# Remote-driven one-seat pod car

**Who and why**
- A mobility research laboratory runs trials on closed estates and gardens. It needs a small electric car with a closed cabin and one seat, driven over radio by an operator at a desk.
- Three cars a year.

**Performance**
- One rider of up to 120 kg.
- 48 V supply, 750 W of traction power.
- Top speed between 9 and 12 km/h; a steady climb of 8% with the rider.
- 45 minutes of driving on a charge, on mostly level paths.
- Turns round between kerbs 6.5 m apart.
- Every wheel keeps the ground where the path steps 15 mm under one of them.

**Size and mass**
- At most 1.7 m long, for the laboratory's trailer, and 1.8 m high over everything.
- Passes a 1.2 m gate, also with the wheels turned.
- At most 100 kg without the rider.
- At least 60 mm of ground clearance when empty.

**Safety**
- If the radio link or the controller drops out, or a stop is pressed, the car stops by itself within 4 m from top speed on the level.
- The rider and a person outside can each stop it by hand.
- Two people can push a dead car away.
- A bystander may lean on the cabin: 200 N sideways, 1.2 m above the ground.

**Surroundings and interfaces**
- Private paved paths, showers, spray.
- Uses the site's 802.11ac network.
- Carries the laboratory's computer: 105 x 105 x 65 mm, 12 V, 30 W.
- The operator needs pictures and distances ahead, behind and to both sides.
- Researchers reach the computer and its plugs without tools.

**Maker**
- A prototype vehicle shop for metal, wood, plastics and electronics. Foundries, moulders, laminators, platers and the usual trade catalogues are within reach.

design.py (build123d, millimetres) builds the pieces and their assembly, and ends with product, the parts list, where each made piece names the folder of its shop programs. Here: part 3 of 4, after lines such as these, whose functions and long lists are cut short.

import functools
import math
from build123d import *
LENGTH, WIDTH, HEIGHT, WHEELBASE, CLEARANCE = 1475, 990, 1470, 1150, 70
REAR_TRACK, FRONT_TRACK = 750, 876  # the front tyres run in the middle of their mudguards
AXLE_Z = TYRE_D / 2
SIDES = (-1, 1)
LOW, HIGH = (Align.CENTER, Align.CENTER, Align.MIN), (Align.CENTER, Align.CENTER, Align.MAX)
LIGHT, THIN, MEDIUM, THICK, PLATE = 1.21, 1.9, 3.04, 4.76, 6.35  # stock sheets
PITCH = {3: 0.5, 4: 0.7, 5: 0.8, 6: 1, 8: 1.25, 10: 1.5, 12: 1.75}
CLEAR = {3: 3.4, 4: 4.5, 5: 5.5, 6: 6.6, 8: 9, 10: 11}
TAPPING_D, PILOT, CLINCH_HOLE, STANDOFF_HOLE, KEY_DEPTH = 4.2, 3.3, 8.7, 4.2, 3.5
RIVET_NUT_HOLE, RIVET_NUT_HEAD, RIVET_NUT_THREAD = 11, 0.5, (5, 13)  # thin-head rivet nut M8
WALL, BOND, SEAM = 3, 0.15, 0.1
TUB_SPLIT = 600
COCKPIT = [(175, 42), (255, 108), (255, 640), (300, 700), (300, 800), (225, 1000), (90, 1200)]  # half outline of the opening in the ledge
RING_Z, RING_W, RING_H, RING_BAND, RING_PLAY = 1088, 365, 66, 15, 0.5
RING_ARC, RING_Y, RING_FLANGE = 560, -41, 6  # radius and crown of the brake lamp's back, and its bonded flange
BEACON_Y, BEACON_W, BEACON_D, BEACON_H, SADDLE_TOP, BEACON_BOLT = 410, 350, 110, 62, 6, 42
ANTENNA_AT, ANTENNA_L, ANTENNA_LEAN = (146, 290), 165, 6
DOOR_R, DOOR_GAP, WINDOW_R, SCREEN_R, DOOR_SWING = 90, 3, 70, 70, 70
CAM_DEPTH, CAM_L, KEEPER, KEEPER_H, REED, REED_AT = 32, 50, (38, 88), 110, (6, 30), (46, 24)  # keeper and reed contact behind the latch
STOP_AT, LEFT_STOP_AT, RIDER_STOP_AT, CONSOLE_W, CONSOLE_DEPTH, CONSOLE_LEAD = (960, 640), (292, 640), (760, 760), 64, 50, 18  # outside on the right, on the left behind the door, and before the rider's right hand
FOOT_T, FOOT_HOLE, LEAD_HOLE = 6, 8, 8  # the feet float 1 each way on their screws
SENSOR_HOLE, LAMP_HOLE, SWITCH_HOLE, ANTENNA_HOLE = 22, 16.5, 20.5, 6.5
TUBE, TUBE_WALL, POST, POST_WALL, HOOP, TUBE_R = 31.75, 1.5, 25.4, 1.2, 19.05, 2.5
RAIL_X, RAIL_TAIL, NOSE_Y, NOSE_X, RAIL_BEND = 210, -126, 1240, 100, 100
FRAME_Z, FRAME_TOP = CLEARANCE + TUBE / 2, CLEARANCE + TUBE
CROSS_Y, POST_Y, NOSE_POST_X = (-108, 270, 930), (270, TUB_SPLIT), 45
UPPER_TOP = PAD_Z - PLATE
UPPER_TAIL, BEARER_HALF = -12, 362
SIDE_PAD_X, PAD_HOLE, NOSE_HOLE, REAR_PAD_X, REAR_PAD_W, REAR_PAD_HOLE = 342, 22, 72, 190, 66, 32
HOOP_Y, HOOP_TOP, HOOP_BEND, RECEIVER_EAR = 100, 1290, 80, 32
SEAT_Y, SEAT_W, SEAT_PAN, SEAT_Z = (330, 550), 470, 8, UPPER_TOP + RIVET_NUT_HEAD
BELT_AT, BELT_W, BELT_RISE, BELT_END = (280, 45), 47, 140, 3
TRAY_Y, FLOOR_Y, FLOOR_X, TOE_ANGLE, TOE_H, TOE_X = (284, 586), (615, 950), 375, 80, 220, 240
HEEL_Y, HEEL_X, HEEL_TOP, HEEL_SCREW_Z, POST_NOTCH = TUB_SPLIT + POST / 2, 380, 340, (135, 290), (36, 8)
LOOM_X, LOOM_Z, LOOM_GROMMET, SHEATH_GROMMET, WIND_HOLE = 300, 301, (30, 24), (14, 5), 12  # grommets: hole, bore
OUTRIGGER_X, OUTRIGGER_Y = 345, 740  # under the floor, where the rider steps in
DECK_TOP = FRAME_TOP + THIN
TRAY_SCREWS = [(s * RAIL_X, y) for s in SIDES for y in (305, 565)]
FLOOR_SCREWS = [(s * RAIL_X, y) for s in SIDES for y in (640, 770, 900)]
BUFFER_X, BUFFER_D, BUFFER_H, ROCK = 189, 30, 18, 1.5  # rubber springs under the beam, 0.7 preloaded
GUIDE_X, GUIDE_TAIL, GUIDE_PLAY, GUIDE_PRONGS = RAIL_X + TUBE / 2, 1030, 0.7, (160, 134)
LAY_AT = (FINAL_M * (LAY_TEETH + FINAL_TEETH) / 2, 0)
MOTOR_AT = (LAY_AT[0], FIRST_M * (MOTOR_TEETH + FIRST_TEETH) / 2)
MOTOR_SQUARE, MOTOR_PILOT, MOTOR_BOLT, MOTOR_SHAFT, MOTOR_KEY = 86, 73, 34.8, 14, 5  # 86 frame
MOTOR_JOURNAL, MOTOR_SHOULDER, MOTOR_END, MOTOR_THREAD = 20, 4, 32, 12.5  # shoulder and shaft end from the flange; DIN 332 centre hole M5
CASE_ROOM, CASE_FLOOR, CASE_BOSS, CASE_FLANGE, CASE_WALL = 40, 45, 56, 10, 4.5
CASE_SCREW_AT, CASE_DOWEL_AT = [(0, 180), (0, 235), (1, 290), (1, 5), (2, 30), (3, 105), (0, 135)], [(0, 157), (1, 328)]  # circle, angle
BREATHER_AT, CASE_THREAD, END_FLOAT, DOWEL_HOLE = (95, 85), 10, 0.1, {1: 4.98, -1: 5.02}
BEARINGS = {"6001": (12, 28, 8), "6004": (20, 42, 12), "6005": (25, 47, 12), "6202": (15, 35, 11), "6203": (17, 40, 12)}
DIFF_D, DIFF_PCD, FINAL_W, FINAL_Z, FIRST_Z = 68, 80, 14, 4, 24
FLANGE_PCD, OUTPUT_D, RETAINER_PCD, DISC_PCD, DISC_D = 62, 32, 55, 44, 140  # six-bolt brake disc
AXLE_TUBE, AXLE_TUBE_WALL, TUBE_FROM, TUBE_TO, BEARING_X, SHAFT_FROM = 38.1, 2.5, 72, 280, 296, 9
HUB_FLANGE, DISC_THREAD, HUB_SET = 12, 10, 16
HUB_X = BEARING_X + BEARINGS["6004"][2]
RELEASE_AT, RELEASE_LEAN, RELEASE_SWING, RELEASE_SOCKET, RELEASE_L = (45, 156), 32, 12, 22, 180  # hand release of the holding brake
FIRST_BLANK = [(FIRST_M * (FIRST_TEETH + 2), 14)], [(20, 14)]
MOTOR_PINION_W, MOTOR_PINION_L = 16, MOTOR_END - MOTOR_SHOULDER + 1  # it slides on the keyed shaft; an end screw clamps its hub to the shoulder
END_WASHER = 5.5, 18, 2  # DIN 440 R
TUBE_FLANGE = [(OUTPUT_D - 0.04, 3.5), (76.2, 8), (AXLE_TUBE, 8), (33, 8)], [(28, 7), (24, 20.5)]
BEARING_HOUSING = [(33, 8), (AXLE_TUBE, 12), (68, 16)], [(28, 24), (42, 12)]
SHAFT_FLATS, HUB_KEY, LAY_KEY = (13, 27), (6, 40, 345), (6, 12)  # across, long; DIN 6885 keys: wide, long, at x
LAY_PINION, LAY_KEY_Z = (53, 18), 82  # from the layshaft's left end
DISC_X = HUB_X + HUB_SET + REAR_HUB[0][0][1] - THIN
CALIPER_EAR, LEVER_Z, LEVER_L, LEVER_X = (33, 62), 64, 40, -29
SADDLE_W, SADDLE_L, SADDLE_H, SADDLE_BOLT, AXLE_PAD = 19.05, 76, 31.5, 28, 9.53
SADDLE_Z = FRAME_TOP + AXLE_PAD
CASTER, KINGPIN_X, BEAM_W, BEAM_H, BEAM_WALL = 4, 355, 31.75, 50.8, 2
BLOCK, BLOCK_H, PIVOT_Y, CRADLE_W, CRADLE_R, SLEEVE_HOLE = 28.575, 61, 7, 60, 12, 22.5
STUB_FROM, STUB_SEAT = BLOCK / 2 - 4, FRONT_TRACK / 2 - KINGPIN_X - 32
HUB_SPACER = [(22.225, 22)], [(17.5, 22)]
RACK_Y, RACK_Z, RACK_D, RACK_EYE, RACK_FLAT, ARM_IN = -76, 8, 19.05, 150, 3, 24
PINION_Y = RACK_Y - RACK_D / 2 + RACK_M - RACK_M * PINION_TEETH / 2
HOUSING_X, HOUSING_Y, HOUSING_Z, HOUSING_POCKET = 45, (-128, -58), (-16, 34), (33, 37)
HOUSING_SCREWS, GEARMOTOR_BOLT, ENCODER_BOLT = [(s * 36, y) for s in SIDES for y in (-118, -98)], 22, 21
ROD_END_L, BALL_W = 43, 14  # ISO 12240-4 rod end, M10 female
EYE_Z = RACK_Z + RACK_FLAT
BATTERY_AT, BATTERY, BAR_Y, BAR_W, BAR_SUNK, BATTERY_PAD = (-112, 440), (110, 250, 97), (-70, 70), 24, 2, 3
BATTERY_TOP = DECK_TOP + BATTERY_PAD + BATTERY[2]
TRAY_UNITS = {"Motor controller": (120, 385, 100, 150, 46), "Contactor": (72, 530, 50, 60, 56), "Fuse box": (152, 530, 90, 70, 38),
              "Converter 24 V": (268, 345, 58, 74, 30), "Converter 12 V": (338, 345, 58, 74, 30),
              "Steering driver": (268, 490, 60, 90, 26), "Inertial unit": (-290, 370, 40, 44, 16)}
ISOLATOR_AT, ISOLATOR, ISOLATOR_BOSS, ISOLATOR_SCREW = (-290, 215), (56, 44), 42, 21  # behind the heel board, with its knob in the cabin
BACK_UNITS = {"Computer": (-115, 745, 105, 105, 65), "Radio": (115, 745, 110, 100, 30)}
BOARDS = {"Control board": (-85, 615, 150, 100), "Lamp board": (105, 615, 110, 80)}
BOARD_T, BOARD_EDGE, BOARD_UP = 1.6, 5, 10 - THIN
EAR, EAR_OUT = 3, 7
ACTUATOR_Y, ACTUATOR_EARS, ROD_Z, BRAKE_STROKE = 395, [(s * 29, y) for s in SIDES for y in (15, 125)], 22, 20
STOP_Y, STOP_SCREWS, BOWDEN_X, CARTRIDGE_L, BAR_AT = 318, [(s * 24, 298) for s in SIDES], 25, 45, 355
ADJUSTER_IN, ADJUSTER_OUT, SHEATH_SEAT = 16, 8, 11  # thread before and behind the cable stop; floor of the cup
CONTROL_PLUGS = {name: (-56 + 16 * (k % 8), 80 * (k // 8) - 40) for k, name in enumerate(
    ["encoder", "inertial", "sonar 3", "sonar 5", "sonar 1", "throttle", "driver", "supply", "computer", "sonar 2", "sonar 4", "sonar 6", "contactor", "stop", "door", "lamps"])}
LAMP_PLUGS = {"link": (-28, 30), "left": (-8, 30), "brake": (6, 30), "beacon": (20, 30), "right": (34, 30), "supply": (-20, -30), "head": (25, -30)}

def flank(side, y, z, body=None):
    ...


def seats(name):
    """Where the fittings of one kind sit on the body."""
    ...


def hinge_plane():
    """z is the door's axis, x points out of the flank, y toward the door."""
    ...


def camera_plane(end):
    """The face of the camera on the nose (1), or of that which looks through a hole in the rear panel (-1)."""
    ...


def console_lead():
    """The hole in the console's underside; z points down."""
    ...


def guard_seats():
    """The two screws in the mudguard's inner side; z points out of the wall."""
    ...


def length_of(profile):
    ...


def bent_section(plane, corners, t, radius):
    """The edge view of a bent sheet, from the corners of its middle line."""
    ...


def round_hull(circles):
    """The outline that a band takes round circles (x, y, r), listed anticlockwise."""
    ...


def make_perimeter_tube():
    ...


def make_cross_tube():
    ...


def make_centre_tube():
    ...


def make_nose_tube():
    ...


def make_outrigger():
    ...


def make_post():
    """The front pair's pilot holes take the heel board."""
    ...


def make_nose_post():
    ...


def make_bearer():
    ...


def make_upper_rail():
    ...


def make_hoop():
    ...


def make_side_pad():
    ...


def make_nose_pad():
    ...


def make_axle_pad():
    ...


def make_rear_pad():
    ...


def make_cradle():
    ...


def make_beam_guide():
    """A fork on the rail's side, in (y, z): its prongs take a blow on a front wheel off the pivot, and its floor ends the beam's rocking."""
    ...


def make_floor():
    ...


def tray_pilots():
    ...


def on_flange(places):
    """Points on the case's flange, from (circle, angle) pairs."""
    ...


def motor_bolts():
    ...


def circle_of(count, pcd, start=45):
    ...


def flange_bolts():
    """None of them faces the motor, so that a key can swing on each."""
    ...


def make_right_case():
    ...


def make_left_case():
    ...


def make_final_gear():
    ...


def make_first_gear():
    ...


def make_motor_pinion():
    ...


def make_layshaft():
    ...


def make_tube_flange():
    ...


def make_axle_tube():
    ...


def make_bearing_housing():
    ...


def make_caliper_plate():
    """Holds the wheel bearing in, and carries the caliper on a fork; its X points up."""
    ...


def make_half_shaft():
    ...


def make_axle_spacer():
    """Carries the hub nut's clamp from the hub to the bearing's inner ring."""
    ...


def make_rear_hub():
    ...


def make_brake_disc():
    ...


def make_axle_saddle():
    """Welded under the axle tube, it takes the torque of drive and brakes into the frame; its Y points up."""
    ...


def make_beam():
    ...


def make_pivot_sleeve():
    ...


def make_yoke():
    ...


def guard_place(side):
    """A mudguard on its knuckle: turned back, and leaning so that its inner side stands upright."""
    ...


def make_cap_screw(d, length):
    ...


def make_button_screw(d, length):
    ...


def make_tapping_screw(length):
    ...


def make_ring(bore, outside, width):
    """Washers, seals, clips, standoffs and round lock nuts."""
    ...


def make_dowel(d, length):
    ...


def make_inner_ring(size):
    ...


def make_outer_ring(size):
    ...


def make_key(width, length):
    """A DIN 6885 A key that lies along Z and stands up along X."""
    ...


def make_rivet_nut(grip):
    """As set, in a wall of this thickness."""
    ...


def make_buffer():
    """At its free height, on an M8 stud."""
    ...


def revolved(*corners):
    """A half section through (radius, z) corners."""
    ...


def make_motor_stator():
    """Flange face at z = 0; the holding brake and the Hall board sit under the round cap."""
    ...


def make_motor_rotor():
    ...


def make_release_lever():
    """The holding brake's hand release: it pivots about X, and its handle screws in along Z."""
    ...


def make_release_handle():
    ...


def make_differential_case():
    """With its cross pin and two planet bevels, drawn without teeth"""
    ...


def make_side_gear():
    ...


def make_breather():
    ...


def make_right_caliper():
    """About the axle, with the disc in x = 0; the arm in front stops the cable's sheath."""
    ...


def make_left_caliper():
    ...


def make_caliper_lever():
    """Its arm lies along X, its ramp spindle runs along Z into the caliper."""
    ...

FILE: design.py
def make_gearmotor_case():
    with BuildPart() as case:
        with BuildSketch():
            RectangleRounded(56, 56, 5)
        extrude(amount=6)
        revolve(revolved((0, -2), (16.45, -2), (16.45, 1), (26, 1), (26, 60), (24.5, 60), (24.5, 128), (21, 134), (0, 134)), Axis.Z)
        with GridLocations(2 * GEARMOTOR_BOLT, 2 * GEARMOTOR_BOLT, 2, 2):
            Hole(CLEAR[5] / 2, 7)
        revolve(revolved((0, -3), (6.05, -3), (6.05, 12), (20.2, 12), (20.2, 20.2), (0, 20.2)), Axis.Z, mode=Mode.SUBTRACT)
    return case.part


def make_gearmotor_shaft():
    with BuildPart() as shaft:
        revolve(revolved((0, -46), (6, -46), (6, 12.1), (20, 12.1), (20, 20.1), (0, 20.1)), Axis.Z)
        with Locations((3.5, 0, -26)):
            add(make_key(4, 16))
    return shaft.part


def make_magnet(d, h):
    with BuildPart() as magnet:
        Cylinder(d / 2, h, align=LOW)
    return magnet.part


def make_encoder():
    """It reads a magnet on the shaft's end that is magnetised across its diameter."""
    with BuildPart() as encoder:
        with BuildSketch():
            SlotCenterToCenter(2 * ENCODER_BOLT, 9, rotation=90)
        extrude(amount=EAR)
        Cylinder(16, 11, align=LOW)
        with GridLocations(0, 2 * ENCODER_BOLT, 1, 2):
            Hole(CLEAR[3] / 2, 4)
    return encoder.part


def make_rod_end():
    with BuildPart() as eye:
        Cylinder(14, 10.5)
        Box(20, 13, 10.5, align=(Align.MIN, Align.CENTER, Align.CENTER))
        with Locations(Plane.YZ.offset(ROD_END_L)):
            Cylinder(7.5, 25, align=HIGH)
            Hole(5, 20)
        Sphere(9.56, mode=Mode.SUBTRACT)
    return eye.part


def make_rod_end_ball():
    with BuildPart() as ball:
        Sphere(9.525)
        Box(20, 20, BALL_W, mode=Mode.INTERSECT)
        Hole(5.02)
    return ball.part


def make_tube_plug(size, wall):
    with BuildPart() as plug:
        with BuildSketch():
            RectangleRounded(size, size, TUBE_R)
        extrude(amount=2.5)
        with BuildSketch():
            RectangleRounded(size - 2 * wall + 0.06, size - 2 * wall + 0.06, TUBE_R - wall + 0.03)
        extrude(amount=-12)
        chamfer(plug.faces().sort_by(Axis.Z)[0].edges(), 0.8)
    return plug.part


def make_rack_boot():
    folds = [(17.5 - 3.5 * (k % 2), 11 + 4.2 * k) for k in range(8)]
    with BuildPart() as boot:
        revolve(revolved((14.6, 0), (17.5, 0), *folds, (12, 43), (12, 46), (RACK_D / 2 + 0.05, 46), (RACK_D / 2 + 0.05, 42), *[(r - 2, z) for r, z in folds[::-1]], (14.6, 9.5)), Axis.Z)
    return boot.part


def make_battery():
    w, length, h = BATTERY
    with BuildPart() as battery:
        Box(w, length, h, align=LOW)
        fillet(battery.edges().filter_by(Axis.Z), 8)
        with Locations(*[(0, y, h) for y in BAR_Y]):
            Box(w, BAR_W + 0.4, 2 * BAR_SUNK, mode=Mode.SUBTRACT)
        with Locations((0, length / 2 - 20, h)), GridLocations(60, 0, 2, 1):
            Cylinder(8, 6, align=LOW)
    return battery.part


def make_battery_pad():
    """As squeezed, by a quarter."""
    with BuildPart() as strip:
        Box(BATTERY[0] - 10, 25, BATTERY_PAD, align=LOW)
    return strip.part


def make_unit(w, length, h, finned):
    """A cased electrical unit on two ears, with its terminal strip on top."""
    with BuildPart() as unit:
        Box(w, length, h, align=LOW)
        fillet(unit.edges().filter_by(Axis.Z), 4)
        with BuildSketch():
            SlotCenterToCenter(length + 2 * EAR_OUT, 14, rotation=90)
        extrude(amount=EAR)
        if finned:
            with Locations((0, 24, h)), GridLocations(8, 0, int(w // 8) - 1, 1):
                Box(4.5, length, 0.6 * h, mode=Mode.SUBTRACT)
        with Locations((0, 12 - length / 2, h)):
            Box(w - 10, 14, 6, align=LOW)
        with GridLocations(0, length + 2 * EAR_OUT, 1, 2):
            Hole(CLEAR[4] / 2, 4)
    return unit.part


def make_isolator():
    """Its face at z = 0 lies behind a panel; the knob stands through it, and two studs point back."""
    w, depth = ISOLATOR
    with BuildPart() as isolator:
        Box(w, w, depth, align=HIGH)
        fillet(isolator.edges().filter_by(Axis.Z), 4)
        Cylinder(ISOLATOR_BOSS / 2, 5, align=LOW)
        Box(9, 40, 22, align=LOW)
        with Locations((0, 0, -depth)), GridLocations(24, 0, 2, 1):
            Cylinder(6, 6, align=HIGH)
        with Locations(*[(s * ISOLATOR_SCREW, -s * ISOLATOR_SCREW) for s in SIDES]):
            Hole(2.5, 10)
    return isolator.part


def make_receiver():
    with BuildPart() as receiver:
        Cylinder(24, 16, align=LOW)
        fillet(receiver.edges().sort_by(Axis.Z)[-1], 6)
        with BuildSketch():
            SlotCenterToCenter(2 * RECEIVER_EAR, 14)
        extrude(amount=EAR)
        with GridLocations(2 * RECEIVER_EAR, 0, 2, 1):
            Hole(CLEAR[4] / 2, 4)
    return receiver.part


def make_seat():
    """Underside at z = 0; its screws sit in wells through the pad."""
    with BuildPart() as headrest, Locations((0, 172, 715)):
        Box(240, 60, 170)
        fillet(headrest.edges(), 24)
    with BuildPart() as seat:
        with BuildSketch(Plane.YZ):
            Polygon((190, 0), (660, 0), (668, 110), (290, 85), (235, 380), (205, 660), (135, 660), (150, 380), align=None)
            fillet(vertices(), 30)
        extrude(amount=SEAT_W / 2, both=True)
        fillet([e for f in seat.faces().filter_by(Axis.X) for e in f.edges()], 14)
        add(headrest.part)
        with Locations(*seat_screws()):
            Hole(CLEAR[8] / 2, 20)
            with Locations((0, 0, SEAT_PAN)):
                Cylinder(10, 110, align=LOW, mode=Mode.SUBTRACT)
        with Locations(*belt_anchors()):
            Hole(4, 16)
    return seat.part


def belt_anchors():
    """On the seat's sides; z points outward."""
    return [Plane((s * SEAT_W / 2, *BELT_AT), z_dir=(s, 0, 0)) for s in SIDES]


def make_lap_belt():
    """Buckled; its anchors lie on the X axis, and it rises along Y."""
    half = SEAT_W / 2 + 1.5
    with BuildPart() as belt:
        extrude(bent_section(Plane.XY, [(-half, 20), (-half, BELT_RISE), (half, BELT_RISE), (half, 20)], 1.4, 40), BELT_W / 2, both=True)
        for s in SIDES:
            with BuildSketch(Plane.YZ.offset(s * SEAT_W / 2)), Locations((8, 0)):
                RectangleRounded(46, BELT_W + 4, 12)
            extrude(amount=s * BELT_END)
        with Locations((0, BELT_RISE + 6, 0)):
            Box(75, 18, BELT_W + 8)
        fillet(belt.faces().sort_by(Axis.Y)[-1].edges(), 4)
        with Locations(Plane.YZ):
            Hole(CLEAR[8] / 2, SEAT_W)
    return belt.part


def fitting(head, d, depth):
    """A panel fitting: its head's outline stands on z = 0, its barrel passes through the panel."""
    with BuildPart() as part:
        revolve(revolved((0, -depth), (d / 2, -depth), (d / 2, 0), *head), Axis.Z)
    return part.part


def make_sonar():
    return fitting([(13, 0), (13, 1.5), (11.5, 3), (8, 3), (8, 2.4), (0, 2.4)], SENSOR_HOLE - 0.1, 22)


def make_camera():
    return fitting([(13, 0), (13, 2), (10, 4), (7, 4), (4, 5.5), (0, 6)], SENSOR_HOLE - 0.1, 22)


def make_indicator():
    return fitting([(12, 0), (12, 2.5), (10, 5), (6, 6.6), (0, 7)], 16, 18)


def make_head_lamp():
    return fitting([(22, 0), (22, 8), (19, 11), (10, 14), (0, 15)], 16, 22)


def make_charge_socket():
    return fitting([(15, 0), (15, 3), (13, 3), (13, 10), (11, 12), (0, 12)], 20, 28)


def make_stop_button():
    return fitting([(15, 0), (15, 8), (9, 8), (9, 14), (20, 14), (20, 21), (15, 26), (0, 28)], 22, 40)


def make_key_switch():
    with BuildPart() as switch:
        add(fitting([(17, 0), (17, 3), (13, 8), (8, 8), (8, 10), (0, 10)], 20, 28))
        with Locations((0, 0, 10)):
            Box(2, 9, 12, mode=Mode.SUBTRACT)
    return switch.part


def make_antenna():
    """The rod leans out about Y, on a knuckle above its base."""
    with BuildPart() as antenna:
        add(fitting([(6.5, 0), (6.5, 10), (0, 10)], 6, 12))
        with Locations(Pos(0, 0, 12) * Rot(0, ANTENNA_LEAN - math.degrees(math.asin(seats("antenna")[1].z_dir.X)), 0)):
            Sphere(6)
            Cone(4.8, 3.2, ANTENNA_L - 12, align=LOW)
    return antenna.part


def make_beacon():
    """A ribbed amber lens on a base with two tapped holes."""
    with BuildPart() as beacon:
        with BuildSketch(Plane.XY.offset(13)):
            SlotOverall(BEACON_W, BEACON_D)
        extrude(amount=BEACON_H - 13)
        fillet(beacon.edges().group_by(Axis.Z)[-1], 16)
        with Locations((0, 0, 13)), GridLocations(12, BEACON_D, 19, 2):
            Cylinder(2, 30, align=LOW, mode=Mode.SUBTRACT)
        with BuildSketch():
            SlotOverall(BEACON_W - 8, BEACON_D - 8)
        extrude(amount=13)
        with GridLocations(2 * BEACON_BOLT, 0, 2, 1):
            Hole(3, 12)
    return beacon.part


def make_latch_body():
    with BuildPart() as body:
        add(fitting([(16, 0), (16, 3), (0, 3)], 20, CAM_DEPTH - 0.2))
        Hole(6.05)
    return body.part


def make_latch_knob():
    with BuildPart() as knob:
        with BuildSketch(Plane.XY.offset(3.1)):
            SlotOverall(60, 22, rotation=90)
        extrude(amount=21)
        fillet(knob.edges().group_by(Axis.Z)[-1], 9)
        with Locations((0, 0, 4)):
            Cylinder(6, CAM_DEPTH + 4, align=HIGH)
            Box(7, 7, CAM_DEPTH + 6.8, align=HIGH)
        with Locations((0, 0, -CAM_DEPTH - 2.8)):
            Hole(2.5, 10)
    return knob.part


def make_latch_cam():
    """The grip on its tail lets the rider out."""
    with BuildPart() as cam:
        extrude(round_hull([(0, 0, 10), (CAM_L, 0, 8)]), 3)
        extrude(round_hull([(0, 0, 10), (-50, 0, 9)]), 3)
        with Locations((-50, 0, 0)):
            Cylinder(8, 28, align=HIGH)
        fillet(cam.edges().sort_by(Axis.Z)[0], 4)
        Box(7.1, 7.1, 8, mode=Mode.SUBTRACT)
    return cam.part


# ================================================================ places
HOME, FLIP, TO_REAR, TO_FRONT, TO_RIGHT = Location(), Rot(180, 0, 0), Rot(90, 0, 0), Rot(-90, 0, 0), Rot(0, 90, 0)
CASE = Location(Plane((0, 0, AXLE_Z), x_dir=(0, 1, 0), z_dir=(1, 0, 0)))
LAY, MOTOR = CASE * Pos(*LAY_AT), CASE * Pos(*MOTOR_AT, CASE_BOSS)
PINION_FACE = MOTOR * Pos(0, 0, -MOTOR_SHOULDER - MOTOR_PINION_L)
OUTWARD = [Location(Plane((0, 0, 0), x_dir=(0, 0, 1), z_dir=(s, 0, 0))) for s in SIDES]
AXLES = [Pos(0, 0, AXLE_Z) * outward for outward in OUTWARD]
FRONT = Pos(0, WHEELBASE, AXLE_Z) * Rot(CASTER, 0, 0)
KINGPINS = [FRONT * Pos(s * KINGPIN_X, 0, 0) for s in SIDES]
HANDED = [Rot(0, 0, 90 - 90 * s) for s in SIDES]
STUBS = [kingpin * outward for kingpin, outward in zip(KINGPINS, OUTWARD)]
PIVOTS = [*KINGPINS, Pos(0, WHEELBASE + PIVOT_Y, AXLE_Z) * TO_FRONT]
WHEELS = [axle * Pos(0, 0, REAR_TRACK / 2) for axle in AXLES] + [stub * Pos(0, 0, FRONT_TRACK / 2 - KINGPIN_X) for stub in STUBS]
HUB_ENDS = [wheel * Pos(0, 0, z) for wheel, z in zip(WHEELS, (2, 2, 14, 14))]
RACK, PINION = FRONT * Pos(0, RACK_Y, RACK_Z), FRONT * Pos(0, PINION_Y, 0)
INNER_EYES, OUTER_EYES = ([FRONT * Pos(s * x, RACK_Y, EYE_Z + BALL_W / 2) for s in SIDES] for x in (RACK_EYE, KINGPIN_X - ARM_IN))
ROD_ENDS = [eye * turn for eye, turn in zip(INNER_EYES + OUTER_EYES, HANDED + HANDED[::-1])]
LEVERS = [axle * Pos(LEVER_Z, 0, DISC_X + THIN / 2 + LEVER_X) for axle in AXLES]
BACK = Pos(0, HOOP_Y + HOOP / 2 + THIN, 0) * TO_REAR  # screwed on from the cabin; its units face the rear wall

HOOP_FOOT = Pos(0, HOOP_Y, UPPER_TOP) * TO_REAR
BRAKE_BAR = Pos(0, BAR_AT + THICK, DECK_TOP + ROD_Z) * TO_REAR
ADJUSTERS = [Pos(s * BOWDEN_X, STOP_Y - MEDIUM / 2, DECK_TOP + ROD_Z) * TO_REAR for s in SIDES]
RELEASE = MOTOR * Pos(0, *RELEASE_AT) * Rot(-90 - RELEASE_LEAN, 0, 0)
HEEL = Pos(0, HEEL_Y + LIGHT, 0) * TO_FRONT * Rot(0, 0, 180)  # the heel board's cabin face; x runs to the left, y up
SHEATH_HOLES = [Pos(s * BOWDEN_X, TRAY_Y[0], DECK_TOP + ROD_Z) * TO_REAR for s in SIDES]
BUFFERS = [Pos(s * BUFFER_X, WHEELBASE, FRAME_TOP) for s in SIDES]
NUT_DEPTH = WALL + 0.35


def each(piece, places, step=HOME):
    """Copies of a piece, one at each place, moved on from there by step."""
    return [(place.location if isinstance(place, Plane) else place) * step * piece for place in places]


def spots(points, z=0.0, base=HOME):
    return [base * Pos(x, y, z) for x, y in points]


def rings(places, count, pcd, z, start=45):
    """A circle of spots about each place."""
    return [spot for place in places for spot in spots(circle_of(count, pcd, start), z, place)]


def up(z):
    return Pos(0, 0, z)


def under(z):
    return Pos(0, 0, -z) * FLIP


def tray_unit(name, finned=False):
    x, y, *size = TRAY_UNITS[name]
    return Pos(x, y, DECK_TOP) * make_unit(*size, finned)


def back_unit(name, finned=False):
    x, z, *size = BACK_UNITS[name]
    return BACK * Pos(x, z, THIN) * make_unit(*size, finned)


def board_place(name):
    return BACK * Pos(*BOARDS[name][:2], THIN + BOARD_UP)


def on_heel(places):
    return [HEEL * Pos(-x, z) for x, z in places]


# ================================================================ words of the product
def xyz(thing):
    point = thing.origin if isinstance(thing, Plane) else thing.position if isinstance(thing, Location) else Vector(thing)
    return [round(v, 3) for v in point]


def axis_of(place, sign=1):
    return [round(sign * v, 5) for v in (place if isinstance(place, Plane) else Plane(place)).z_dir]


def kit(k, *contents):
    """Names of the copies in the k-th set: a piece's name for one copy a set, or (name, copies a set)."""
    sized = [(item, 1) if isinstance(item, str) else item for item in contents]
    return [f"{name}-{k * size + n + 1}" for name, size in sized for n in range(size)]


def made(material, finish, *names):
    return {name: {"folder": name.lower().replace(" ", "_"), "material": material, "finish": finish} for name in names}


def stock(standard, *names):
    return {name: {"bought": standard} for name in names}


def unit(title, finish, material, grams, *threads):
    return {"bought": title, "finish": finish, "material": material, "grams": grams, **({"threads": list(threads)} if threads else {})}


def thread(male, d, start, end, pitch=None):
    return {"male": male, "d": d, "pitch": pitch or PITCH[d], "from": list(start), "to": list(end)}


def barrel(d, depth):
    return thread(True, d, (0, 0, 0), (0, 0, -depth), 1)


def lock_nut(d):
    return unit(f"round lock nut M{d} x 1", "nickel", "brass C360", 5, thread(False, d, (0, 0, 0), (0, 0, 3), 1))


def joined(kind, host, *copies):
    return [[copy, host, kind] for copy in copies]


def joint(name, on, place, kind="hinge", sign=1, **more):
    return {"name": name, "type": kind, "on": on, "moves": name, "at": xyz(place), "axis": axis_of(place, sign), **more}


def put(copies, way=(0, 0, 1), travel=60):
    return {"put": [copies] if isinstance(copies, str) else copies, "from": list(way), "travel": travel}


def moved(copies, *path):
    return {"put": [copies] if isinstance(copies, str) else copies, "path": [list(move) for move in path]}


def group(name, first, *steps):
    return {"group": name, "steps": [{"put": [first] if isinstance(first, str) else first}, *steps]}


def one_by_one(copies, places, sign=1, travel=45):
    """Each copy comes along the normal of its seat: from outside, or from inside with sign -1."""
    return [put(copy, axis_of(place, sign), travel) for copy, place in zip(copies, places)]


def singly(copies, way, travel):
    return [put(copy, way, travel) for copy in copies]


def through_cabin(copy, place, lift, *way):
    """From its seat along the normal, and on through the given points."""
    points = [place.origin, place.offset(lift).origin, *map(Vector, way)]
    return moved(copy, *[xyz(b - a) for a, b in zip(points, points[1:])])


def bearing(name, k=0):
    return kit(k, f"{name} inner ring", f"{name} outer ring")


# ================================================================ cable runs
def cable(d, finish, *corners, last=("frame", 0)):
    """Straight runs with a bend at each corner; last: the body that carries the final points, and how many."""
    points = [Vector(xyz(corner)) for corner in corners]
    runs = [b - a for a, b in zip(points, points[1:])]
    way = [(points[0], runs[0])]
    for k, (corner, come, go) in enumerate(zip(points[1:], runs, runs[1:])):
        cut = min(4 * d + 10, come.length * (0.9 if k == 0 else 0.47), go.length * (0.9 if k == len(runs) - 2 else 0.47))
        way += [(corner - come.normalized() * cut, come), (corner + go.normalized() * cut, go)]
    way.append((points[-1], runs[-1]))
    return {"d": d, "finish": f"{finish} plastic", "through": [[last[0] if k >= len(way) - last[1] else "frame", xyz(point), xyz(run.normalized())] for k, (point, run) in enumerate(way)]}


def terminal(name, k=0):
    """The k-th terminal from the middle of a unit's strip."""
    if name == "Isolator":
        return Vector(ISOLATOR_AT[0] + 12 * k, HEEL_Y - ISOLATOR[1] - 6, ISOLATOR_AT[1])
    if name == "Battery":
        return Vector(BATTERY_AT[0] + 30 * k, BATTERY_AT[1] + BATTERY[1] / 2 - 20, BATTERY_TOP + 6)
    x, y, _, length, h = {**TRAY_UNITS, **BACK_UNITS}[name]
    spot = Pos(x + 7 * k, y + 12 - length / 2, h + 6)
    return (up(DECK_TOP) * spot if name in TRAY_UNITS else BACK * up(THIN) * spot).position


def plug(name):
    board, spot = ("Lamp board", LAMP_PLUGS[name[5:]]) if name.startswith("lamp ") else ("Control board", CONTROL_PLUGS[name])
    return (board_place(board) * Pos(*spot, BOARD_T)).position


def raised(point, level):
    return [(point.X, point.Y, level), point]


def hop(a, b, level):
    """From one terminal on the tray over to another."""
    return raised(a, level)[::-1] + raised(b, level)


def lead(point, out=28):
    """Out of a plug or terminal on the back panel."""
    return [point, point - Vector(0, out, 0)]


def down(point, level):
    """From the back panel down through the ledge."""
    start, clear = lead(point, 38 if point.Z > BOARDS["Control board"][1] and point.Y > 70 else 26), COCKPIT[0][1] + 12
    return [*start, *([(point.X, start[1].Y, 670), (point.X, clear, 470)] if start[1].Y < clear - 6 else []), (point.X, max(start[1].Y, clear), level)]


def onto(point, level):
    """Forward under the seat, inside the posts, and down onto a terminal."""
    return [*([(math.copysign(170, point.X), 300, level)] if abs(point.X) > 180 else []), *raised(point, level)]


def alongside(side, level, nose=False):
    """Through the heel board's grommet and along the fairing; on to the nose over the toe board."""
    return [(side * 170, 300, level), (side * LOOM_X, 540, level), (side * LOOM_X, 680, level), *([(side * LOOM_X, 860, level), (side * 250, 985, level + 36)] if nose else [])]


def from_deck(seat, x):
    """From a fitting in the deck, over the transaxle."""
    return [*behind(seat, 28)[::-1], (x, -70, 215), (x, -10, 284), (x, 200, 284)]


def along_pod(side, *stations):
    """Behind the hoop and along the pod's inner wall, through (y, z) stations: these leads stay with the pod."""
    return [(side * (RAIL_X + 30), HOOP_Y - 45, stations[0][1]), *[flank(side, y, z).offset(-14) for y, z in stations]]


def behind(seat, depth, aside=0.0):
    """Into the back of a fitting."""
    return [seat.from_local_coords((aside, 0, -depth - 30)), seat.from_local_coords((aside, 0, -depth))]


def overhead(x):
    """Up the rear wall, over the hoop and under the roof."""
    return [(x, 30, 1160), (x, 72, 1332), (x, 175, 1392)]


def chained(places, depth):
    """Two-core jumpers from lamp to lamp."""
    return [cable(3, "black", *behind(a, depth, 3)[::-1], *behind(b, depth, -3)) for a, b in zip(places, places[1:])]


def power_cables():
    motor_top = (MOTOR * Pos(0, MOTOR_SQUARE / 2 + 13, 100)).position
    studs = [terminal("Isolator", s) for s in SIDES]
    return [
        cable(6, "red", *hop(terminal("Battery", 1), terminal("Fuse box", -5), 245)),
        *[cable(6, "red", *lead(stud, 35), (stud.X, stud.Y - 35, level), *raised(terminal("Fuse box", k), level)) for stud, k, level in zip(studs, (-3, -4), (278, 268))],
        cable(6, "black", *hop(terminal("Battery", -1), terminal("Fuse box", 0), 256)),
        cable(6, "red", *hop(terminal("Fuse box", -2), terminal("Contactor", 2), 205)),
        cable(6, "red", *hop(terminal("Contactor", -2), terminal("Motor controller", -5), 205)),
        cable(6, "black", *hop(terminal("Fuse box", 1), terminal("Motor controller", -3), 215)),
        cable(10, "orange", *hop(terminal("Motor controller", 3), motor_top - Vector(10, 0, 0), 312)),
        cable(6, "grey", *hop(terminal("Motor controller", 5), motor_top + Vector(10, 0, 0), 304)),
        cable(6, "red", *from_deck(seats("socket")[0], 80), (175, 420, 284), *raised(terminal("Fuse box", 5), 284)),
        cable(3.5, "yellow", *from_deck(seats("socket")[0], 100), *raised(terminal("Motor controller", 1), 284)),
        cable(5, "red", *hop(terminal("Contactor", -1), terminal("Fuse box", -1), 225)),
        *[cable(5, "red", *hop(terminal("Fuse box", k + 3), terminal(name, -1), 185 + 8 * k)) for k, name in enumerate(("Converter 24 V", "Converter 12 V"))],
        cable(5, "red", *hop(terminal("Converter 24 V", 1), terminal("Steering driver", -3), 170)),
        cable(5, "red", *down(terminal("Computer", 5), 284), *onto(terminal("Converter 12 V", 0), 284)),
        cable(4, "red", *down(terminal("Radio", 5), 289), *onto(terminal("Converter 12 V", 1), 289)),
        cable(4, "red", *down(plug("lamp supply"), 279), *onto(terminal("Converter 12 V", 2), 279)),
        cable(4, "red", *down(plug("supply"), 293), *onto(terminal("Converter 12 V", 3), 293)),
        cable(5, "black", *hop(terminal("Steering driver", -1), Vector(0, ACTUATOR_Y + 70, DECK_TOP + ROD_Z + 47), 225)),
        cable(5, "black", *raised(terminal("Steering driver", 3), 309)[::-1], *alongside(1, 309, True)[1:], PINION * up(HOUSING_Z[1] + 174), PINION * up(HOUSING_Z[1] + 134), last=("beam", 2)),
    ]


def signal_cables():
    sonars, hole, camera_lead = sonar_seats(), console_lead(), seats("nose lead")[1]
    button = [[hole.from_local_coords((x, 0, z)) for z in (45, 11 - CONSOLE_W / 2)] for x in (-2, 2)]
    encoder = [FRONT * Pos(x, y, HOUSING_Z[0] - 8.5) for x, y in ((-45, PINION_Y - 45), (-11.3, PINION_Y - 11.3))]
    return [
        cable(3.5, "grey", *down(plug("encoder"), 306), *alongside(-1, 306, True), (-110, 1010, 335), *encoder, last=("beam", 2)),
        cable(3.5, "grey", *down(plug("inertial"), 288), *onto(terminal("Inertial unit"), 288)),
        cable(3.5, "grey", *down(plug("throttle"), 300), *onto(terminal("Motor controller", -1), 300)),
        cable(3.5, "grey", *down(plug("driver"), 304), *onto(terminal("Steering driver", 1), 304)),
        cable(3.5, "yellow", *down(plug("contactor"), 308), *onto(terminal("Contactor"), 308)),
        cable(3.5, "yellow", *hop(terminal("Motor controller", 6), terminal("Contactor", 1), 195)),
        cable(3.5, "yellow", *lead(plug("stop"), 50), *along_pod(1, (110, 655), (330, 660), (620, 660)), *button[0]),
        cable(3.5, "yellow", *button[1][::-1], *behind(seats("stop")[0], 40)),
        cable(3.5, "yellow", *lead(plug("door"), 56), *along_pod(-1, (110, 660)), *behind(seats("left stop")[0], 40, 3)),
        cable(3.5, "yellow", *behind(seats("left stop")[0], 40, -3)[::-1], seats("reed")[0].offset(-50), seats("reed")[0]),
        cable(3.5, "yellow", *from_deck(seats("key")[0], -100), *onto(terminal("Converter 12 V", -3), 284)),
        cable(3.5, "grey", *lead(plug("lamps")), *lead(plug("lamp link"))[::-1]),
        cable(3.5, "grey", *lead(plug("computer"), 86), *lead(terminal("Computer", -5))[::-1]),
        cable(5, "blue", *lead(terminal("Computer", 6), 32), *lead(terminal("Radio", -5), 60)[::-1]),
        cable(3.5, "grey", *lead(terminal("Computer", 3)), (-90, -10, 900), (-60, 30, 1160), (0, 40, HOOP_TOP + 17), (0, HOOP_Y - 24, HOOP_TOP + 17)),
        *[cable(3.5, "grey", *lead(plug(f"sonar {k + 1}"), 34), *behind(sonars[k], 22)) for k in (0, 1)],
        *[cable(3.5, "grey", *down(plug(f"sonar {k + 3}"), 293), *alongside(s, 293), *behind(sonars[k + 2], 22)) for k, s in enumerate(SIDES)],
        *[cable(3.5, "grey", *down(plug(f"sonar {k + 5}"), 297), *alongside(s, 297, True), *behind(sonars[k + 4], 22)) for k, s in enumerate(SIDES)],
        *[cable(4, "black", *down(terminal("Computer", s - 2), LOOM_Z), *alongside(s, LOOM_Z), *behind(seat, 22)) for s, seat in zip(SIDES, seats("side camera"))],
        cable(4, "black", *lead(terminal("Computer", 1)), (-100, -10, 900), *behind(camera_plane(-1), 22)),
        cable(4, "black", *lead(terminal("Computer", 0)), (-60, 10, 630), *along_pod(1, (110, 630), (330, 630), (700, 600), (1000, 580)), camera_lead.offset(-45), camera_lead.offset(8),
              camera_plane(1).from_local_coords((-11, 0, -14))),
        *[cable(3, "black", *lead(terminal("Radio", s)), *overhead(s * ANTENNA_AT[0]), *behind(seat, 12)) for s, seat in zip(SIDES, seats("antenna"))],
    ]


def lamp_cables():
    left, right, heads = seats("indicator")[:3], seats("indicator")[3:], seats("head lamp")
    head_lead, barrels = seats("nose lead")[0], [[lamp.from_local_coords((x, 0, -14)) for x in (8, -8)] for lamp in heads]
    strip = Vector(0, RING_Y + 2, RING_Z - (RING_H - RING_BAND) / 2)
    return [
        cable(3, "black", *lead(plug("lamp left"), 50), (20, 25, 840), *behind(left[0], 18, -3)), *chained(left, 18),
        cable(3, "black", *lead(plug("lamp right"), 62), (140, 15, 840), *behind(right[0], 18, -3)), *chained(right, 18),
        cable(3, "black", *lead(plug("lamp brake"), 62), (100, 15, 900), strip + Vector(0, 45, 0), strip),
        cable(4, "black", *lead(plug("lamp beacon"), 62), *overhead(110), seats("beacon lead")[0].offset(-40), seats("beacon lead")[0].offset(SADDLE_TOP)),
        cable(4, "black", *lead(plug("lamp head"), 40), *along_pod(1, (110, 585), (330, 580), (700, 560), (1000, 550)), head_lead.offset(-45), head_lead.offset(8), barrels[3][0] - Vector(0, 5, 0)),
        *[cable(3, "black", a[1], b[0]) for a, b in zip(barrels, barrels[1:])],
    ]


def brake_cables():
    """Each sheath runs from its adjuster's cup to the caliper's arm; the wire in it from its spring cartridge to the lever."""
    z, runs = DECK_TOP + ROD_Z, []
    for s, hand, adjuster, lever in zip(SIDES, HANDS, ADJUSTERS, LEVERS):
        eye = (lever * Pos(LEVER_L, 0, 0)).position
        sheath = cable(5, "black", adjuster * up(SHEATH_SEAT), (s * BOWDEN_X, 215, z), (s * 150, 195, z + 30), eye + Vector(0, 170, 0), eye + Vector(0, 48, 0))
        runs += [sheath, {"d": 1.6, "finish": "steel", "through": [["brake", [s * BOWDEN_X, BAR_AT + THICK + CARTRIDGE_L, z], list(AFT)], *sheath["through"], [f"{hand} lever", xyz(eye), list(AFT)]]}]
    return runs


# ================================================================ order of assembly
HANDS = ("left", "right")
LEFT, RIGHT, AFT, FORE, BELOW = (-1, 0, 0), (1, 0, 0), (0, -1, 0), (0, 1, 0), (0, 0, -1)


def frame_steps():
    return [
        {"put": ["Perimeter tube-1"]}, put(kit(0, ("Cross tube", 3))), put(kit(0, "Centre tube", "Nose tube", ("Outrigger", 2))),
        put(kit(0, ("Post", 4), ("Nose post", 2), ("Axle pad", 2), "Cradle")), put("Bearer-1"), put(kit(0, ("Upper rail", 2))),
        put(kit(0, ("Side pad", 2), "Nose pad", "Hoop")), put(kit(0, ("Rear pad", 2)), AFT, 80), put("Beam guide-1", LEFT), put("Beam guide-2", RIGHT),
        put(kit(0, ("Buffer nut", 2), ("Seat nut", 4)), travel=20), put(kit(0, ("Buffer", 2))),
        put("Bearer plug-1", LEFT, 20), put("Bearer plug-2", RIGHT, 20), put(kit(0, ("Rail plug", 2)), AFT, 20), put("Rail plug-3", LEFT, 20), put("Rail plug-4", RIGHT, 20),
        moved("Floor-1", (0, 0, 10), (0, 40, 0), (0, 0, 300)), put(kit(0, ("Floor screw", 6)), travel=20),
    ]


def transaxle_steps():
    steps = [
        group("differential", kit(0, "Differential case", ("Side gear", 2)), put("Final gear-1", RIGHT), put(kit(0, ("Gear screw", 6)), LEFT),
              put(bearing("Differential bearing", 0), LEFT), put(bearing("Differential bearing", 1), RIGHT)),
        group("layshaft", "Layshaft-1", put("Layshaft key-1", FORE, 20), put("First gear-1", RIGHT), put("Shim ring-1", RIGHT),
              put(bearing("Layshaft bearing", 1), RIGHT), put(bearing("Layshaft bearing", 0), LEFT)),
        group("motor", kit(0, "Motor stator", "Motor rotor", "Release lever"), put("Motor pinion-1", LEFT), put("Pinion washer-1", LEFT, 10), put("Pinion screw-1", LEFT, 20)),
    ]
    ends = []
    for k, (hand, out, inward) in enumerate(zip(HANDS, (LEFT, RIGHT), (RIGHT, LEFT))):
        steps += [group(f"{hand} axle tube", kit(k, "Tube flange"), put(kit(k, "Axle tube"), out), put(kit(k, "Bearing housing"), out), put(kit(k, "Axle saddle"), BELOW), put(kit(k, "Shaft seal"), inward)),
                  group(f"{hand} rear hub", kit(k, "Rear hub"), put(kit(k, "Brake disc"), inward), put(kit(k, ("Disc screw", 6)), inward))]
        ends += [put(f"@{hand} axle tube", out), *singly(kit(k, ("Flange screw", 4)), out, 25), put(kit(k, "Half shaft"), out, 320), put(bearing("Axle bearing", k), out, 110),
                 put(kit(k, "Caliper plate"), out, 100), put(kit(k, ("Retainer screw", 4)), out, 25), put(kit(k, "Axle spacer"), out, 100), put(kit(k, "Hub key"), travel=20),
                 put(f"@{hand} rear hub", out, 100), put(kit(k, "Hub washer"), out), put(kit(k, "Hub nut"), out), put([f"{hand.capitalize()} caliper-1", f"Caliper lever-{k + 1}"]), *singly(kit(k, ("Caliper screw", 2)), inward, 20)]
    return [
        *steps,
        # The differential comes in 4 off its axis, so that the final gear passes the layshaft's bearing
        group("transaxle", "Right case-1", put(kit(0, ("Case dowel", 2)), LEFT), put("@layshaft", LEFT, 70), moved("@differential", (-20, 0, 0), (0, -4, 0), (-100, 0, 0)), put("Left case-1", LEFT, 70),
              put(kit(0, ("Case screw", 7), "Breather"), LEFT, 30), put("@motor", RIGHT), put(kit(0, ("Motor washer", 4)), RIGHT, 10), put(kit(0, ("Motor screw", 4)), RIGHT, 25), *ends),
        moved("@transaxle", (0, 0, 36), (0, -400, 0)), *[moved(screw, (0, 0, 70), (0, -250, 0)) for screw in kit(0, ("Saddle screw", 4))], put("Release handle-1", axis_of(RELEASE), 250),
    ]


def front_axle_steps():
    top, bottom, behind_beam = axis_of(FRONT), axis_of(FRONT, -1), axis_of(FRONT * TO_REAR)
    steps, knuckles, wheels = [], [], []
    for k, (hand, out, inward) in enumerate(zip(HANDS, (LEFT, RIGHT), (RIGHT, LEFT))):
        steps += [group(f"{hand} knuckle", kit(k, "Knuckle block"), put(kit(k, "Stub axle"), out), put(kit(k, "Steering arm"), behind_beam), put(kit(k, "Guard stay"), out),
                        put(f"Pivot bush-{2 * k + 1}", top, 25), put(f"Pivot bush-{2 * k + 2}", bottom, 25), put(kit(k, ("Guard washer", 2)), out, 10)),
                  group(f"{hand} front hub", kit(k, "Front hub"), put(bearing("Hub bearing", 2 * k), inward), put(kit(k, "Hub spacer"), out), put(bearing("Hub bearing", 2 * k + 1), out)),
                  group(f"{hand} tie rod", kit(k, "Tie rod"), put(f"Tie rod nut-{k + 1}", inward), put(f"Tie rod nut-{k + 3}", out),
                        put(kit(k, "Rod end", "Rod end ball"), inward), put(kit(k + 2, "Rod end", "Rod end ball"), out))]
        knuckles += [put(f"@{hand} knuckle", out), put(kit(k, "Pivot pin"), top, 100), put(kit(k, "Pivot nut"), bottom, 25)]
        wheels += [put(f"@{hand} tie rod", top, 30), put(kit(k, "Rack eye screw", "Arm eye screw"), top, 40), put(kit(k, "Arm eye nut"), bottom, 25),
                   put(f"@{hand} front hub", out, 80), put(kit(k + 2, "Hub washer"), out), put(kit(k + 2, "Hub nut"), out)]
    return [
        *steps,
        group("beam", "Beam-1", put("Pivot sleeve-1", FORE), put("Yoke-1", LEFT), put("Yoke-2", RIGHT), put("Rack plate-1", behind_beam),
              put("Pivot bush-5", FORE, 25), put("Pivot bush-6", AFT, 25), *knuckles),
        put("@beam", travel=120), put("Pivot pin-3", FORE, 110), put("Pivot nut-3", AFT, 25),
        group("steering motor", kit(0, "Gearmotor case", "Gearmotor shaft"), put("Steering pinion-1", bottom), put("Magnet-1", bottom, 10)),
        group("rack", "Rack housing-1", put(bearing("Pinion bearing"), top), put("Rack bush-1", LEFT), put("Rack bush-2", RIGHT), put("Rack-1", RIGHT, 230), put("Stop pin-1", top, 25),
              put("@steering motor", top), put(kit(0, ("Gearmotor screw", 4)), top, 20), put("Encoder-1", bottom, 20), put(kit(0, ("Encoder screw", 2)), bottom, 15),
              put("Rack boot-1", LEFT, 130), put("Rack boot-2", RIGHT, 130), put("Boot clip-1", LEFT, 130), put("Boot clip-2", RIGHT, 130)),
        put("@rack", top, 80), put(kit(0, ("Housing screw", 4)), bottom, 20), *wheels,
    ]


def electrics_steps():
    return [
        *[group(f"{hand} adjuster", kit(k, "Cable adjuster"), put(kit(k, "Adjuster nut"), FORE, 25)) for k, hand in enumerate(HANDS)],
        group("brake bar", "Brake bar-1", put(kit(0, ("Spring cartridge", 2)), FORE, 15)),
        group("tray", "Tray-1", put(kit(0, ("Clinch nut", 4)), BELOW, 10), put(kit(0, ("Battery pad", 2))), put(kit(0, *TRAY_UNITS, "Battery", "Cable stop")), put(kit(0, "Actuator case", "Actuator rod")),
              put("@brake bar", travel=30), put("Bar screw-1", AFT, 14), put(kit(0, ("Unit screw", len(tray_pilots()))), travel=15),
              *[put(f"@{hand} adjuster", AFT, 60) for hand in HANDS], put(kit(1, ("Adjuster nut", 2)), FORE, 15), put(kit(0, ("Sheath grommet", 2)), AFT, 10),
              put(kit(0, ("Battery spacer", 4)), travel=110), put(kit(0, ("Battery bar", 2))), put(kit(0, ("Battery screw", 4)), travel=115)),
        moved("@tray", (0, 0, 14), (WIDTH, 0, 0)), *[moved(screw, (0, 0, 120), (x, 0, 0)) for screw, (x, _) in zip(kit(0, ("Tray screw", 4)), TRAY_SCREWS)],
        group("heel board", "Heel board-1", put(kit(0, ("Loom grommet", 2)), FORE, 10), put("Isolator-1", AFT, 30), put(kit(0, ("Isolator screw", 2)), FORE, 15)),
        moved("@heel board", (0, 0, 4), (0, 90, 0), (0, 0, 300)), put(kit(0, ("Heel board screw", 4)), FORE, 15),
        group("back panel", "Back panel-1", put(kit(0, ("Standoff", 8)), AFT, 15), put(kit(0, *BACK_UNITS, *BOARDS), AFT), put(kit(0, ("Panel unit screw", 4), ("Board screw", 8)), AFT, 15)),
    ]


def body_steps():
    roof, hinge, off_hinge = seats("antenna"), hinge_plane(), xyz(hinge_plane().x_dir)
    feet = [f"{hand.capitalize()} {where} foot-1" for where in ("rear", "side", "nose") for hand in HANDS]
    wheels = [step for k, out in enumerate((LEFT, RIGHT) * 2) for step in (put(kit(k, "Rim", "Tyre"), out, 180), put(kit(k, ("Wheel bolt", 4)), out, 25))]
    guards = [step for k in (0, 1) for step in (put(kit(k, "Mudguard"), axis_of(FRONT), 170), *one_by_one(kit(k, ("Guard screw", 2)), guard_screws()[2 * k:], -1, 12))]
    on_deck = seats("key") + seats("socket")
    return [
        group("skirt", "Skirt-1", *one_by_one(kit(0, "Key switch", "Charge socket"), on_deck), *one_by_one(kit(0, ("Switch nut", 2)), on_deck, -1, 30)),
        put("@skirt", travel=HEIGHT), put("@back panel", FORE, 100), put(kit(0, ("Back screw", 4)), FORE, 15),
        group("seat", "Seat-1", put("Lap belt-1", travel=150), *one_by_one(kit(0, ("Belt screw", 2)), belt_anchors(), 1, 20)),
        moved("@seat", (0, 0, 120), (0, 200, 0)), put(kit(0, ("Seat washer", 4)), travel=110), put(kit(0, ("Seat screw", 4)), travel=130),
        *[group(f"{hand} front sonar", f"{hand.capitalize()} sonar mount-1", put(f"Sonar-{k + 5}", FORE)) for k, hand in enumerate(HANDS)],
        group("fairing", "Fairing-1", *one_by_one(kit(1, ("Sonar", 2)), seats("side sonar")), *one_by_one(kit(0, ("Camera", 2)), seats("side camera")),
              *one_by_one([f"@{hand} front sonar" for hand in HANDS], seats("sonar mount"))),
        put("@fairing", travel=400), *one_by_one(kit(0, ("Base washer", 5)), base_seats(), 1, 10), *one_by_one(kit(0, ("Base screw", 5)), base_seats(), 1, 20), *guards, *wheels,
        put("Receiver-1"), put(kit(0, ("Receiver screw", 2)), travel=15),
        group("brake lamp", "Lamp carrier-1", put("Brake LED strip-1", AFT), put("Brake lens-1", AFT)),
        group("rear camera", "Rear camera mount-1", put("Camera-3", AFT)),
        group("rear panel", "Rear panel-1", put("@brake lamp", FORE), put("@rear camera", FORE), *one_by_one(kit(0, ("Indicator", 6)), seats("indicator")),
              *one_by_one(kit(0, ("Lamp nut", 6)), seats("indicator"), -1, 25), put("Plate mount-1", AFT), put("Plate-1", AFT)),
        group("front camera", "Front camera mount-1", put("Camera-4", axis_of(camera_plane(1)))),
        group("head lamps", "Head lamp housing-1", *one_by_one(kit(0, ("Head lamp", 4)), seats("head lamp")), *one_by_one(kit(0, ("Lamp nut", 10))[6:], seats("head lamp"), -1, 60)),
        group("console", "Stop console-1", *one_by_one(["Stop button-2"], seats("rider stop")), *one_by_one(["Button nut-2"], seats("rider stop"), -1, 60)),
        group("keeper", "Door keeper-1", *one_by_one(["Door switch-1"], seats("reed"), -1)),
        group("door", "Door-1", put("Door leaf-1", off_hinge, 30), *one_by_one(kit(1, ("Hinge screw", 2)), seats("hinge screw")[2:], -1, 15), put("Door frame-1", RIGHT),
              *one_by_one(["Door magnet-1"], seats("door magnet"), 1, 10), put("Door window tape-1", LEFT), put("Door window-1", LEFT),
              put(kit(0, "Latch body", "Latch knob"), axis_of(seats("latch")[0])), *one_by_one(kit(2, "Switch nut"), seats("latch"), -1, 40)),
        group("pod", "Pod rear-1", put("Arch strap-1", FORE), put("Pod left-1", LEFT), put("Roof strap-1", BELOW), put("Nose strap-1", AFT), put("Door jamb-1", RIGHT), put("Pod right-1", RIGHT),
              put("Windscreen tape-1", FORE), put("Windscreen-1", FORE), put("@front camera", FORE), put("@head lamps", FORE), *one_by_one(kit(0, ("Sonar", 2)), sonar_seats()),
              *one_by_one(["Stop button-1"], seats("stop")), *one_by_one(["Button nut-1"], seats("stop"), -1), *one_by_one(["@console"], seats("rider stop")),
              *one_by_one(["Stop button-3"], seats("left stop")), *one_by_one(["Button nut-3"], seats("left stop"), -1),
              *one_by_one(kit(0, ("Antenna", 2)), roof, 1, 20), *one_by_one(kit(0, ("Antenna nut", 2)), roof, -1, 20),
              put("Beacon saddle-1"), put("Beacon-1"), put(kit(0, ("Beacon washer", 2)), BELOW, 10), put(kit(0, ("Beacon screw", 2)), BELOW, 25),
              put(feet[:2], FORE), put(feet[2], RIGHT), put(feet[3], LEFT), put(feet[4:], AFT), put("@keeper", RIGHT), put("Door seal-1", LEFT),
              put("Panel seal-1", AFT), *one_by_one(kit(0, ("Stud grommet", 4)), seats("panel stud"), 1, 10), *one_by_one(kit(0, ("Ball stud", 4)), seats("panel stud"), 1, 15),
              put("Post leaf-1", off_hinge, 30), *one_by_one(kit(0, ("Hinge screw", 2)), seats("hinge screw"), -1, 15)),
        put("@pod", travel=HEIGHT), *[through_cabin(copy, seat.offset(FOOT_T), 62, *way_out(seat)) for k, seat in enumerate(foot_seats()) for copy in kit(k, "Foot washer", "Foot screw")],
        put("@rear panel", AFT, 100),
        {**moved("@door", xyz(hinge.x_dir * 8 + hinge.y_dir * 17), xyz(hinge.x_dir * 150)), "turn": {"at": xyz(hinge.origin), "axis": axis_of(hinge, -1), "angle": DOOR_SWING / 2}},
        put("Hinge pin-1", axis_of(hinge, -1), 102), put("Hinge pin-2", axis_of(hinge), 102),
        *[through_cabin(copy, seats("latch")[0].offset(-CAM_DEPTH), -30, (0, 600, 1020), (WIDTH, 600, 1020)) for copy in kit(0, "Latch cam", "Cam screw")],
        put("Side window tape-1", RIGHT), put("Side window-1", RIGHT),
    ]


def way_out(seat):
    """The way from a pod foot out through the rear opening, or past the seat and out of the door."""
    side = math.copysign(1, seat.origin.X)
    return [(side * 150, 10, 640), (side * 150, -400, 640)] if seat.origin.Y < HOOP_Y else [(side * 220, 700, 640), (-WIDTH, 700, 640)]


def base_seats():
    return seats("skirt screw") + seats("fairing screw")


def seat_screws():
    return [(s * RAIL_X, y) for s in SIDES for y in SEAT_Y]


def sonar_seats():
    return [*seats("rear sonar"), *seats("side sonar"), *seats("front sonar")]


def foot_seats():
    return [*seats("rear foot"), *seats("side foot"), *seats("nose foot")]


def guard_screws():
    return [kingpin * guard_place(s) * seat.location for s, kingpin in zip(SIDES, KINGPINS) for seat in guard_seats()]


if __name__ == "__main__":
    latch, hinge = seats("latch")[0].location, hinge_plane().location
    washer_6, tapping = make_ring(6.4, 12, 1.6), make_tapping_screw(9.5)
    outriggers = [Pos(0, OUTRIGGER_Y, FRAME_Z) * outward for outward in OUTWARD]
    hub_bearings = [stub * up(STUB_SEAT + z) for stub in STUBS for z in (0, BEARINGS["6203"][2] + length_of(HUB_SPACER))]
    lay_bearings = [LAY * up(-CASE_ROOM - BEARINGS["6202"][2]), LAY * up(CASE_ROOM)]
    pinion_bearing = PINION * up(HOUSING_Z[1] - HOUSING_POCKET[1] - BEARINGS["6001"][2])
    assembly = Compound(children=[
        Pos(0, 0, FRAME_Z) * make_perimeter_tube(),  # Perimeter tube-1
        *each(make_cross_tube(), [Pos(TUBE / 2 - RAIL_X, y, FRAME_Z) for y in CROSS_Y], TO_RIGHT),  # Cross tube
        Pos(0, CROSS_Y[1] + TUBE / 2, FRAME_Z) * TO_FRONT * make_centre_tube(),  # Centre tube-1
        Pos(0, CROSS_Y[2] + TUBE / 2, FRAME_Z) * TO_FRONT * make_nose_tube(),  # Nose tube-1
        *each(make_outrigger(), outriggers, up(RAIL_X + TUBE / 2)),  # Outrigger
        *each(make_post(), [Pos(s * RAIL_X, y, FRAME_TOP) for y in POST_Y for s in SIDES]),  # Post
        *each(make_nose_post(), [Pos(s * NOSE_POST_X, NOSE_Y, FRAME_TOP) for s in SIDES]),  # Nose post
        Pos(-BEARER_HALF, TUB_SPLIT, UPPER_TOP - POST / 2) * TO_RIGHT * make_bearer(),  # Bearer-1
        *each(make_upper_rail(), [Pos(s * RAIL_X, UPPER_TAIL, UPPER_TOP - POST / 2) for s in SIDES], TO_FRONT),  # Upper rail
        *each(make_side_pad(), [Pos(s * SIDE_PAD_X, TUB_SPLIT, UPPER_TOP) for s in SIDES]),  # Side pad
        Pos(0, NOSE_Y, UPPER_TOP) * make_nose_pad(),  # Nose pad-1
        *each(make_rear_pad(), [Pos(s * REAR_PAD_X, 0, 0) for s in SIDES]),  # Rear pad
        *each(make_axle_pad(), [Pos(s * RAIL_X, 0, FRAME_TOP) for s in SIDES]),  # Axle pad
        HOOP_FOOT * make_hoop(),  # Hoop-1
        Pos(0, WHEELBASE + PIVOT_Y, FRAME_TOP) * make_cradle(),  # Cradle-1
        *each(make_beam_guide(), [Pos(-GUIDE_X - THICK, 0, 0), Pos(GUIDE_X, 0, 0)], Plane.YZ.location),  # Beam guide
        *each(make_rivet_nut(TUBE_WALL), BUFFERS),  # Buffer nut
        *each(make_buffer(), BUFFERS, up(RIVET_NUT_HEAD)),  # Buffer
        *each(make_rivet_nut(POST_WALL), spots(seat_screws(), UPPER_TOP)),  # Seat nut
        *each(make_tube_plug(POST, POST_WALL), [Pos(0, TUB_SPLIT, UPPER_TOP - POST / 2) * outward for outward in OUTWARD], up(BEARER_HALF)),  # Bearer plug
        *each(make_tube_plug(TUBE, TUBE_WALL), [Pos(s * RAIL_X, RAIL_TAIL, FRAME_Z) * TO_REAR for s in SIDES] + [place * up(OUTRIGGER_X) for place in outriggers]),  # Rail plug
        up(FRAME_TOP) * make_floor(),  # Floor-1
        *each(tapping, spots(FLOOR_SCREWS, FRAME_TOP + MEDIUM)),  # Floor screw
        CASE * make_right_case(),  # Right case-1
        CASE * make_left_case(),  # Left case-1
        *each(make_dowel(5, 16), spots(on_flange(CASE_DOWEL_AT), -8, CASE)),  # Case dowel
        *each(make_cap_screw(5, 20), spots(on_flange(CASE_SCREW_AT), -CASE_FLANGE, CASE), FLIP),  # Case screw
        CASE * Pos(*BREATHER_AT) * under(CASE_FLOOR) * make_breather(),  # Breather-1
        CASE * make_differential_case(),  # Differential case-1
        *each(make_side_gear(), AXLES),  # Side gear
        CASE * up(FINAL_Z) * make_final_gear(),  # Final gear-1
        *each(make_cap_screw(6, 20), rings([CASE], 6, DIFF_PCD, -FINAL_Z, 0), FLIP),  # Gear screw
        *each(make_inner_ring("6005"), AXLES, up(CASE_ROOM)),  # Differential bearing inner ring
        *each(make_outer_ring("6005"), AXLES, up(CASE_ROOM)),  # Differential bearing outer ring
        lay_bearings[0] * make_layshaft(),  # Layshaft-1
        lay_bearings[0] * Pos(10 - KEY_DEPTH, 0, LAY_KEY_Z) * make_key(*LAY_KEY),  # Layshaft key-1
        LAY * up(FIRST_Z) * make_first_gear(),  # First gear-1
        LAY * up(FIRST_Z + length_of(FIRST_BLANK)) * make_ring(15.1, 21, 2),  # Shim ring-1
        *each(make_inner_ring("6202"), lay_bearings),  # Layshaft bearing inner ring
        *each(make_outer_ring("6202"), lay_bearings),  # Layshaft bearing outer ring
        MOTOR * make_motor_stator(),  # Motor stator-1
        MOTOR * make_motor_rotor(),  # Motor rotor-1
        RELEASE * make_release_lever(),  # Release lever-1
        RELEASE * up(RELEASE_SOCKET) * make_release_handle(),  # Release handle-1
        PINION_FACE * make_motor_pinion(),  # Motor pinion-1
        PINION_FACE * FLIP * make_ring(*END_WASHER),  # Pinion washer-1
        PINION_FACE * under(END_WASHER[2]) * make_cap_screw(5, 14),  # Pinion screw-1
        *each(washer_6, spots(motor_bolts(), CASE_BOSS + 10, CASE)),  # Motor washer
        *each(make_cap_screw(6, 20), spots(motor_bolts(), CASE_BOSS + 10, CASE), up(1.6)),  # Motor screw

        *each(make_tube_flange(), AXLES, up(TUBE_FROM + 8 - length_of(TUBE_FLANGE))),  # Tube flange
        *each(make_ring(17, 28, 7), AXLES, up(TUBE_FROM + 8 - length_of(TUBE_FLANGE))),  # Shaft seal
        *each(make_cap_screw(6, 16), [spot for axle in AXLES for spot in spots(flange_bolts(), CASE_BOSS + 8, axle)]),  # Flange screw
        *each(make_axle_tube(), AXLES, up(TUBE_FROM)),  # Axle tube
        *each(make_bearing_housing(), AXLES, up(HUB_X - length_of(BEARING_HOUSING))),  # Bearing housing
        *each(make_half_shaft(), AXLES, up(SHAFT_FROM)),  # Half shaft
        *each(make_inner_ring("6004"), AXLES, up(BEARING_X)),  # Axle bearing inner ring
        *each(make_outer_ring("6004"), AXLES, up(BEARING_X)),  # Axle bearing outer ring
        *each(make_caliper_plate(), AXLES, up(HUB_X)),  # Caliper plate
        *each(make_cap_screw(5, 20), rings(AXLES, 4, RETAINER_PCD, HUB_X + THICK)),  # Retainer screw
        *each(make_key(*HUB_KEY[:2]), AXLES, Pos(10 - KEY_DEPTH, 0, HUB_KEY[2])),  # Hub key
        *each(make_axle_spacer(), AXLES, up(HUB_X)),  # Axle spacer
        *each(make_rear_hub(), AXLES, up(HUB_X + HUB_SET)),  # Rear hub
        *each(make_brake_disc(), AXLES, up(DISC_X)),  # Brake disc
        *each(make_button_screw(5, 10), rings(AXLES, 6, DISC_PCD, DISC_X, 30), FLIP),  # Disc screw
        Pos(-DISC_X - THIN / 2, 0, AXLE_Z) * make_left_caliper(),  # Left caliper-1
        Pos(DISC_X + THIN / 2, 0, AXLE_Z) * make_right_caliper(),  # Right caliper-1
        *each(make_caliper_lever(), LEVERS),  # Caliper lever
        *each(make_cap_screw(6, 12), [axle * Pos(CALIPER_EAR[1], s * CALIPER_EAR[0], HUB_X) for axle in AXLES for s in SIDES], FLIP),  # Caliper screw
        *each(make_axle_saddle(), [Pos(s * RAIL_X - SADDLE_W / 2, 0, SADDLE_Z) for s in SIDES], Plane.YZ.location),  # Axle saddle
        *each(make_cap_screw(8, 40), [Pos(s * RAIL_X, t * SADDLE_BOLT, SADDLE_Z + SADDLE_H) for s in SIDES for t in SIDES]),  # Saddle screw
        FRONT * make_beam(),  # Beam-1
        PIVOTS[2] * up(-BLOCK_H / 2) * make_pivot_sleeve(),  # Pivot sleeve-1
        *each(make_yoke(), [kingpin * turn for kingpin, turn in zip(KINGPINS, HANDED)]),  # Yoke
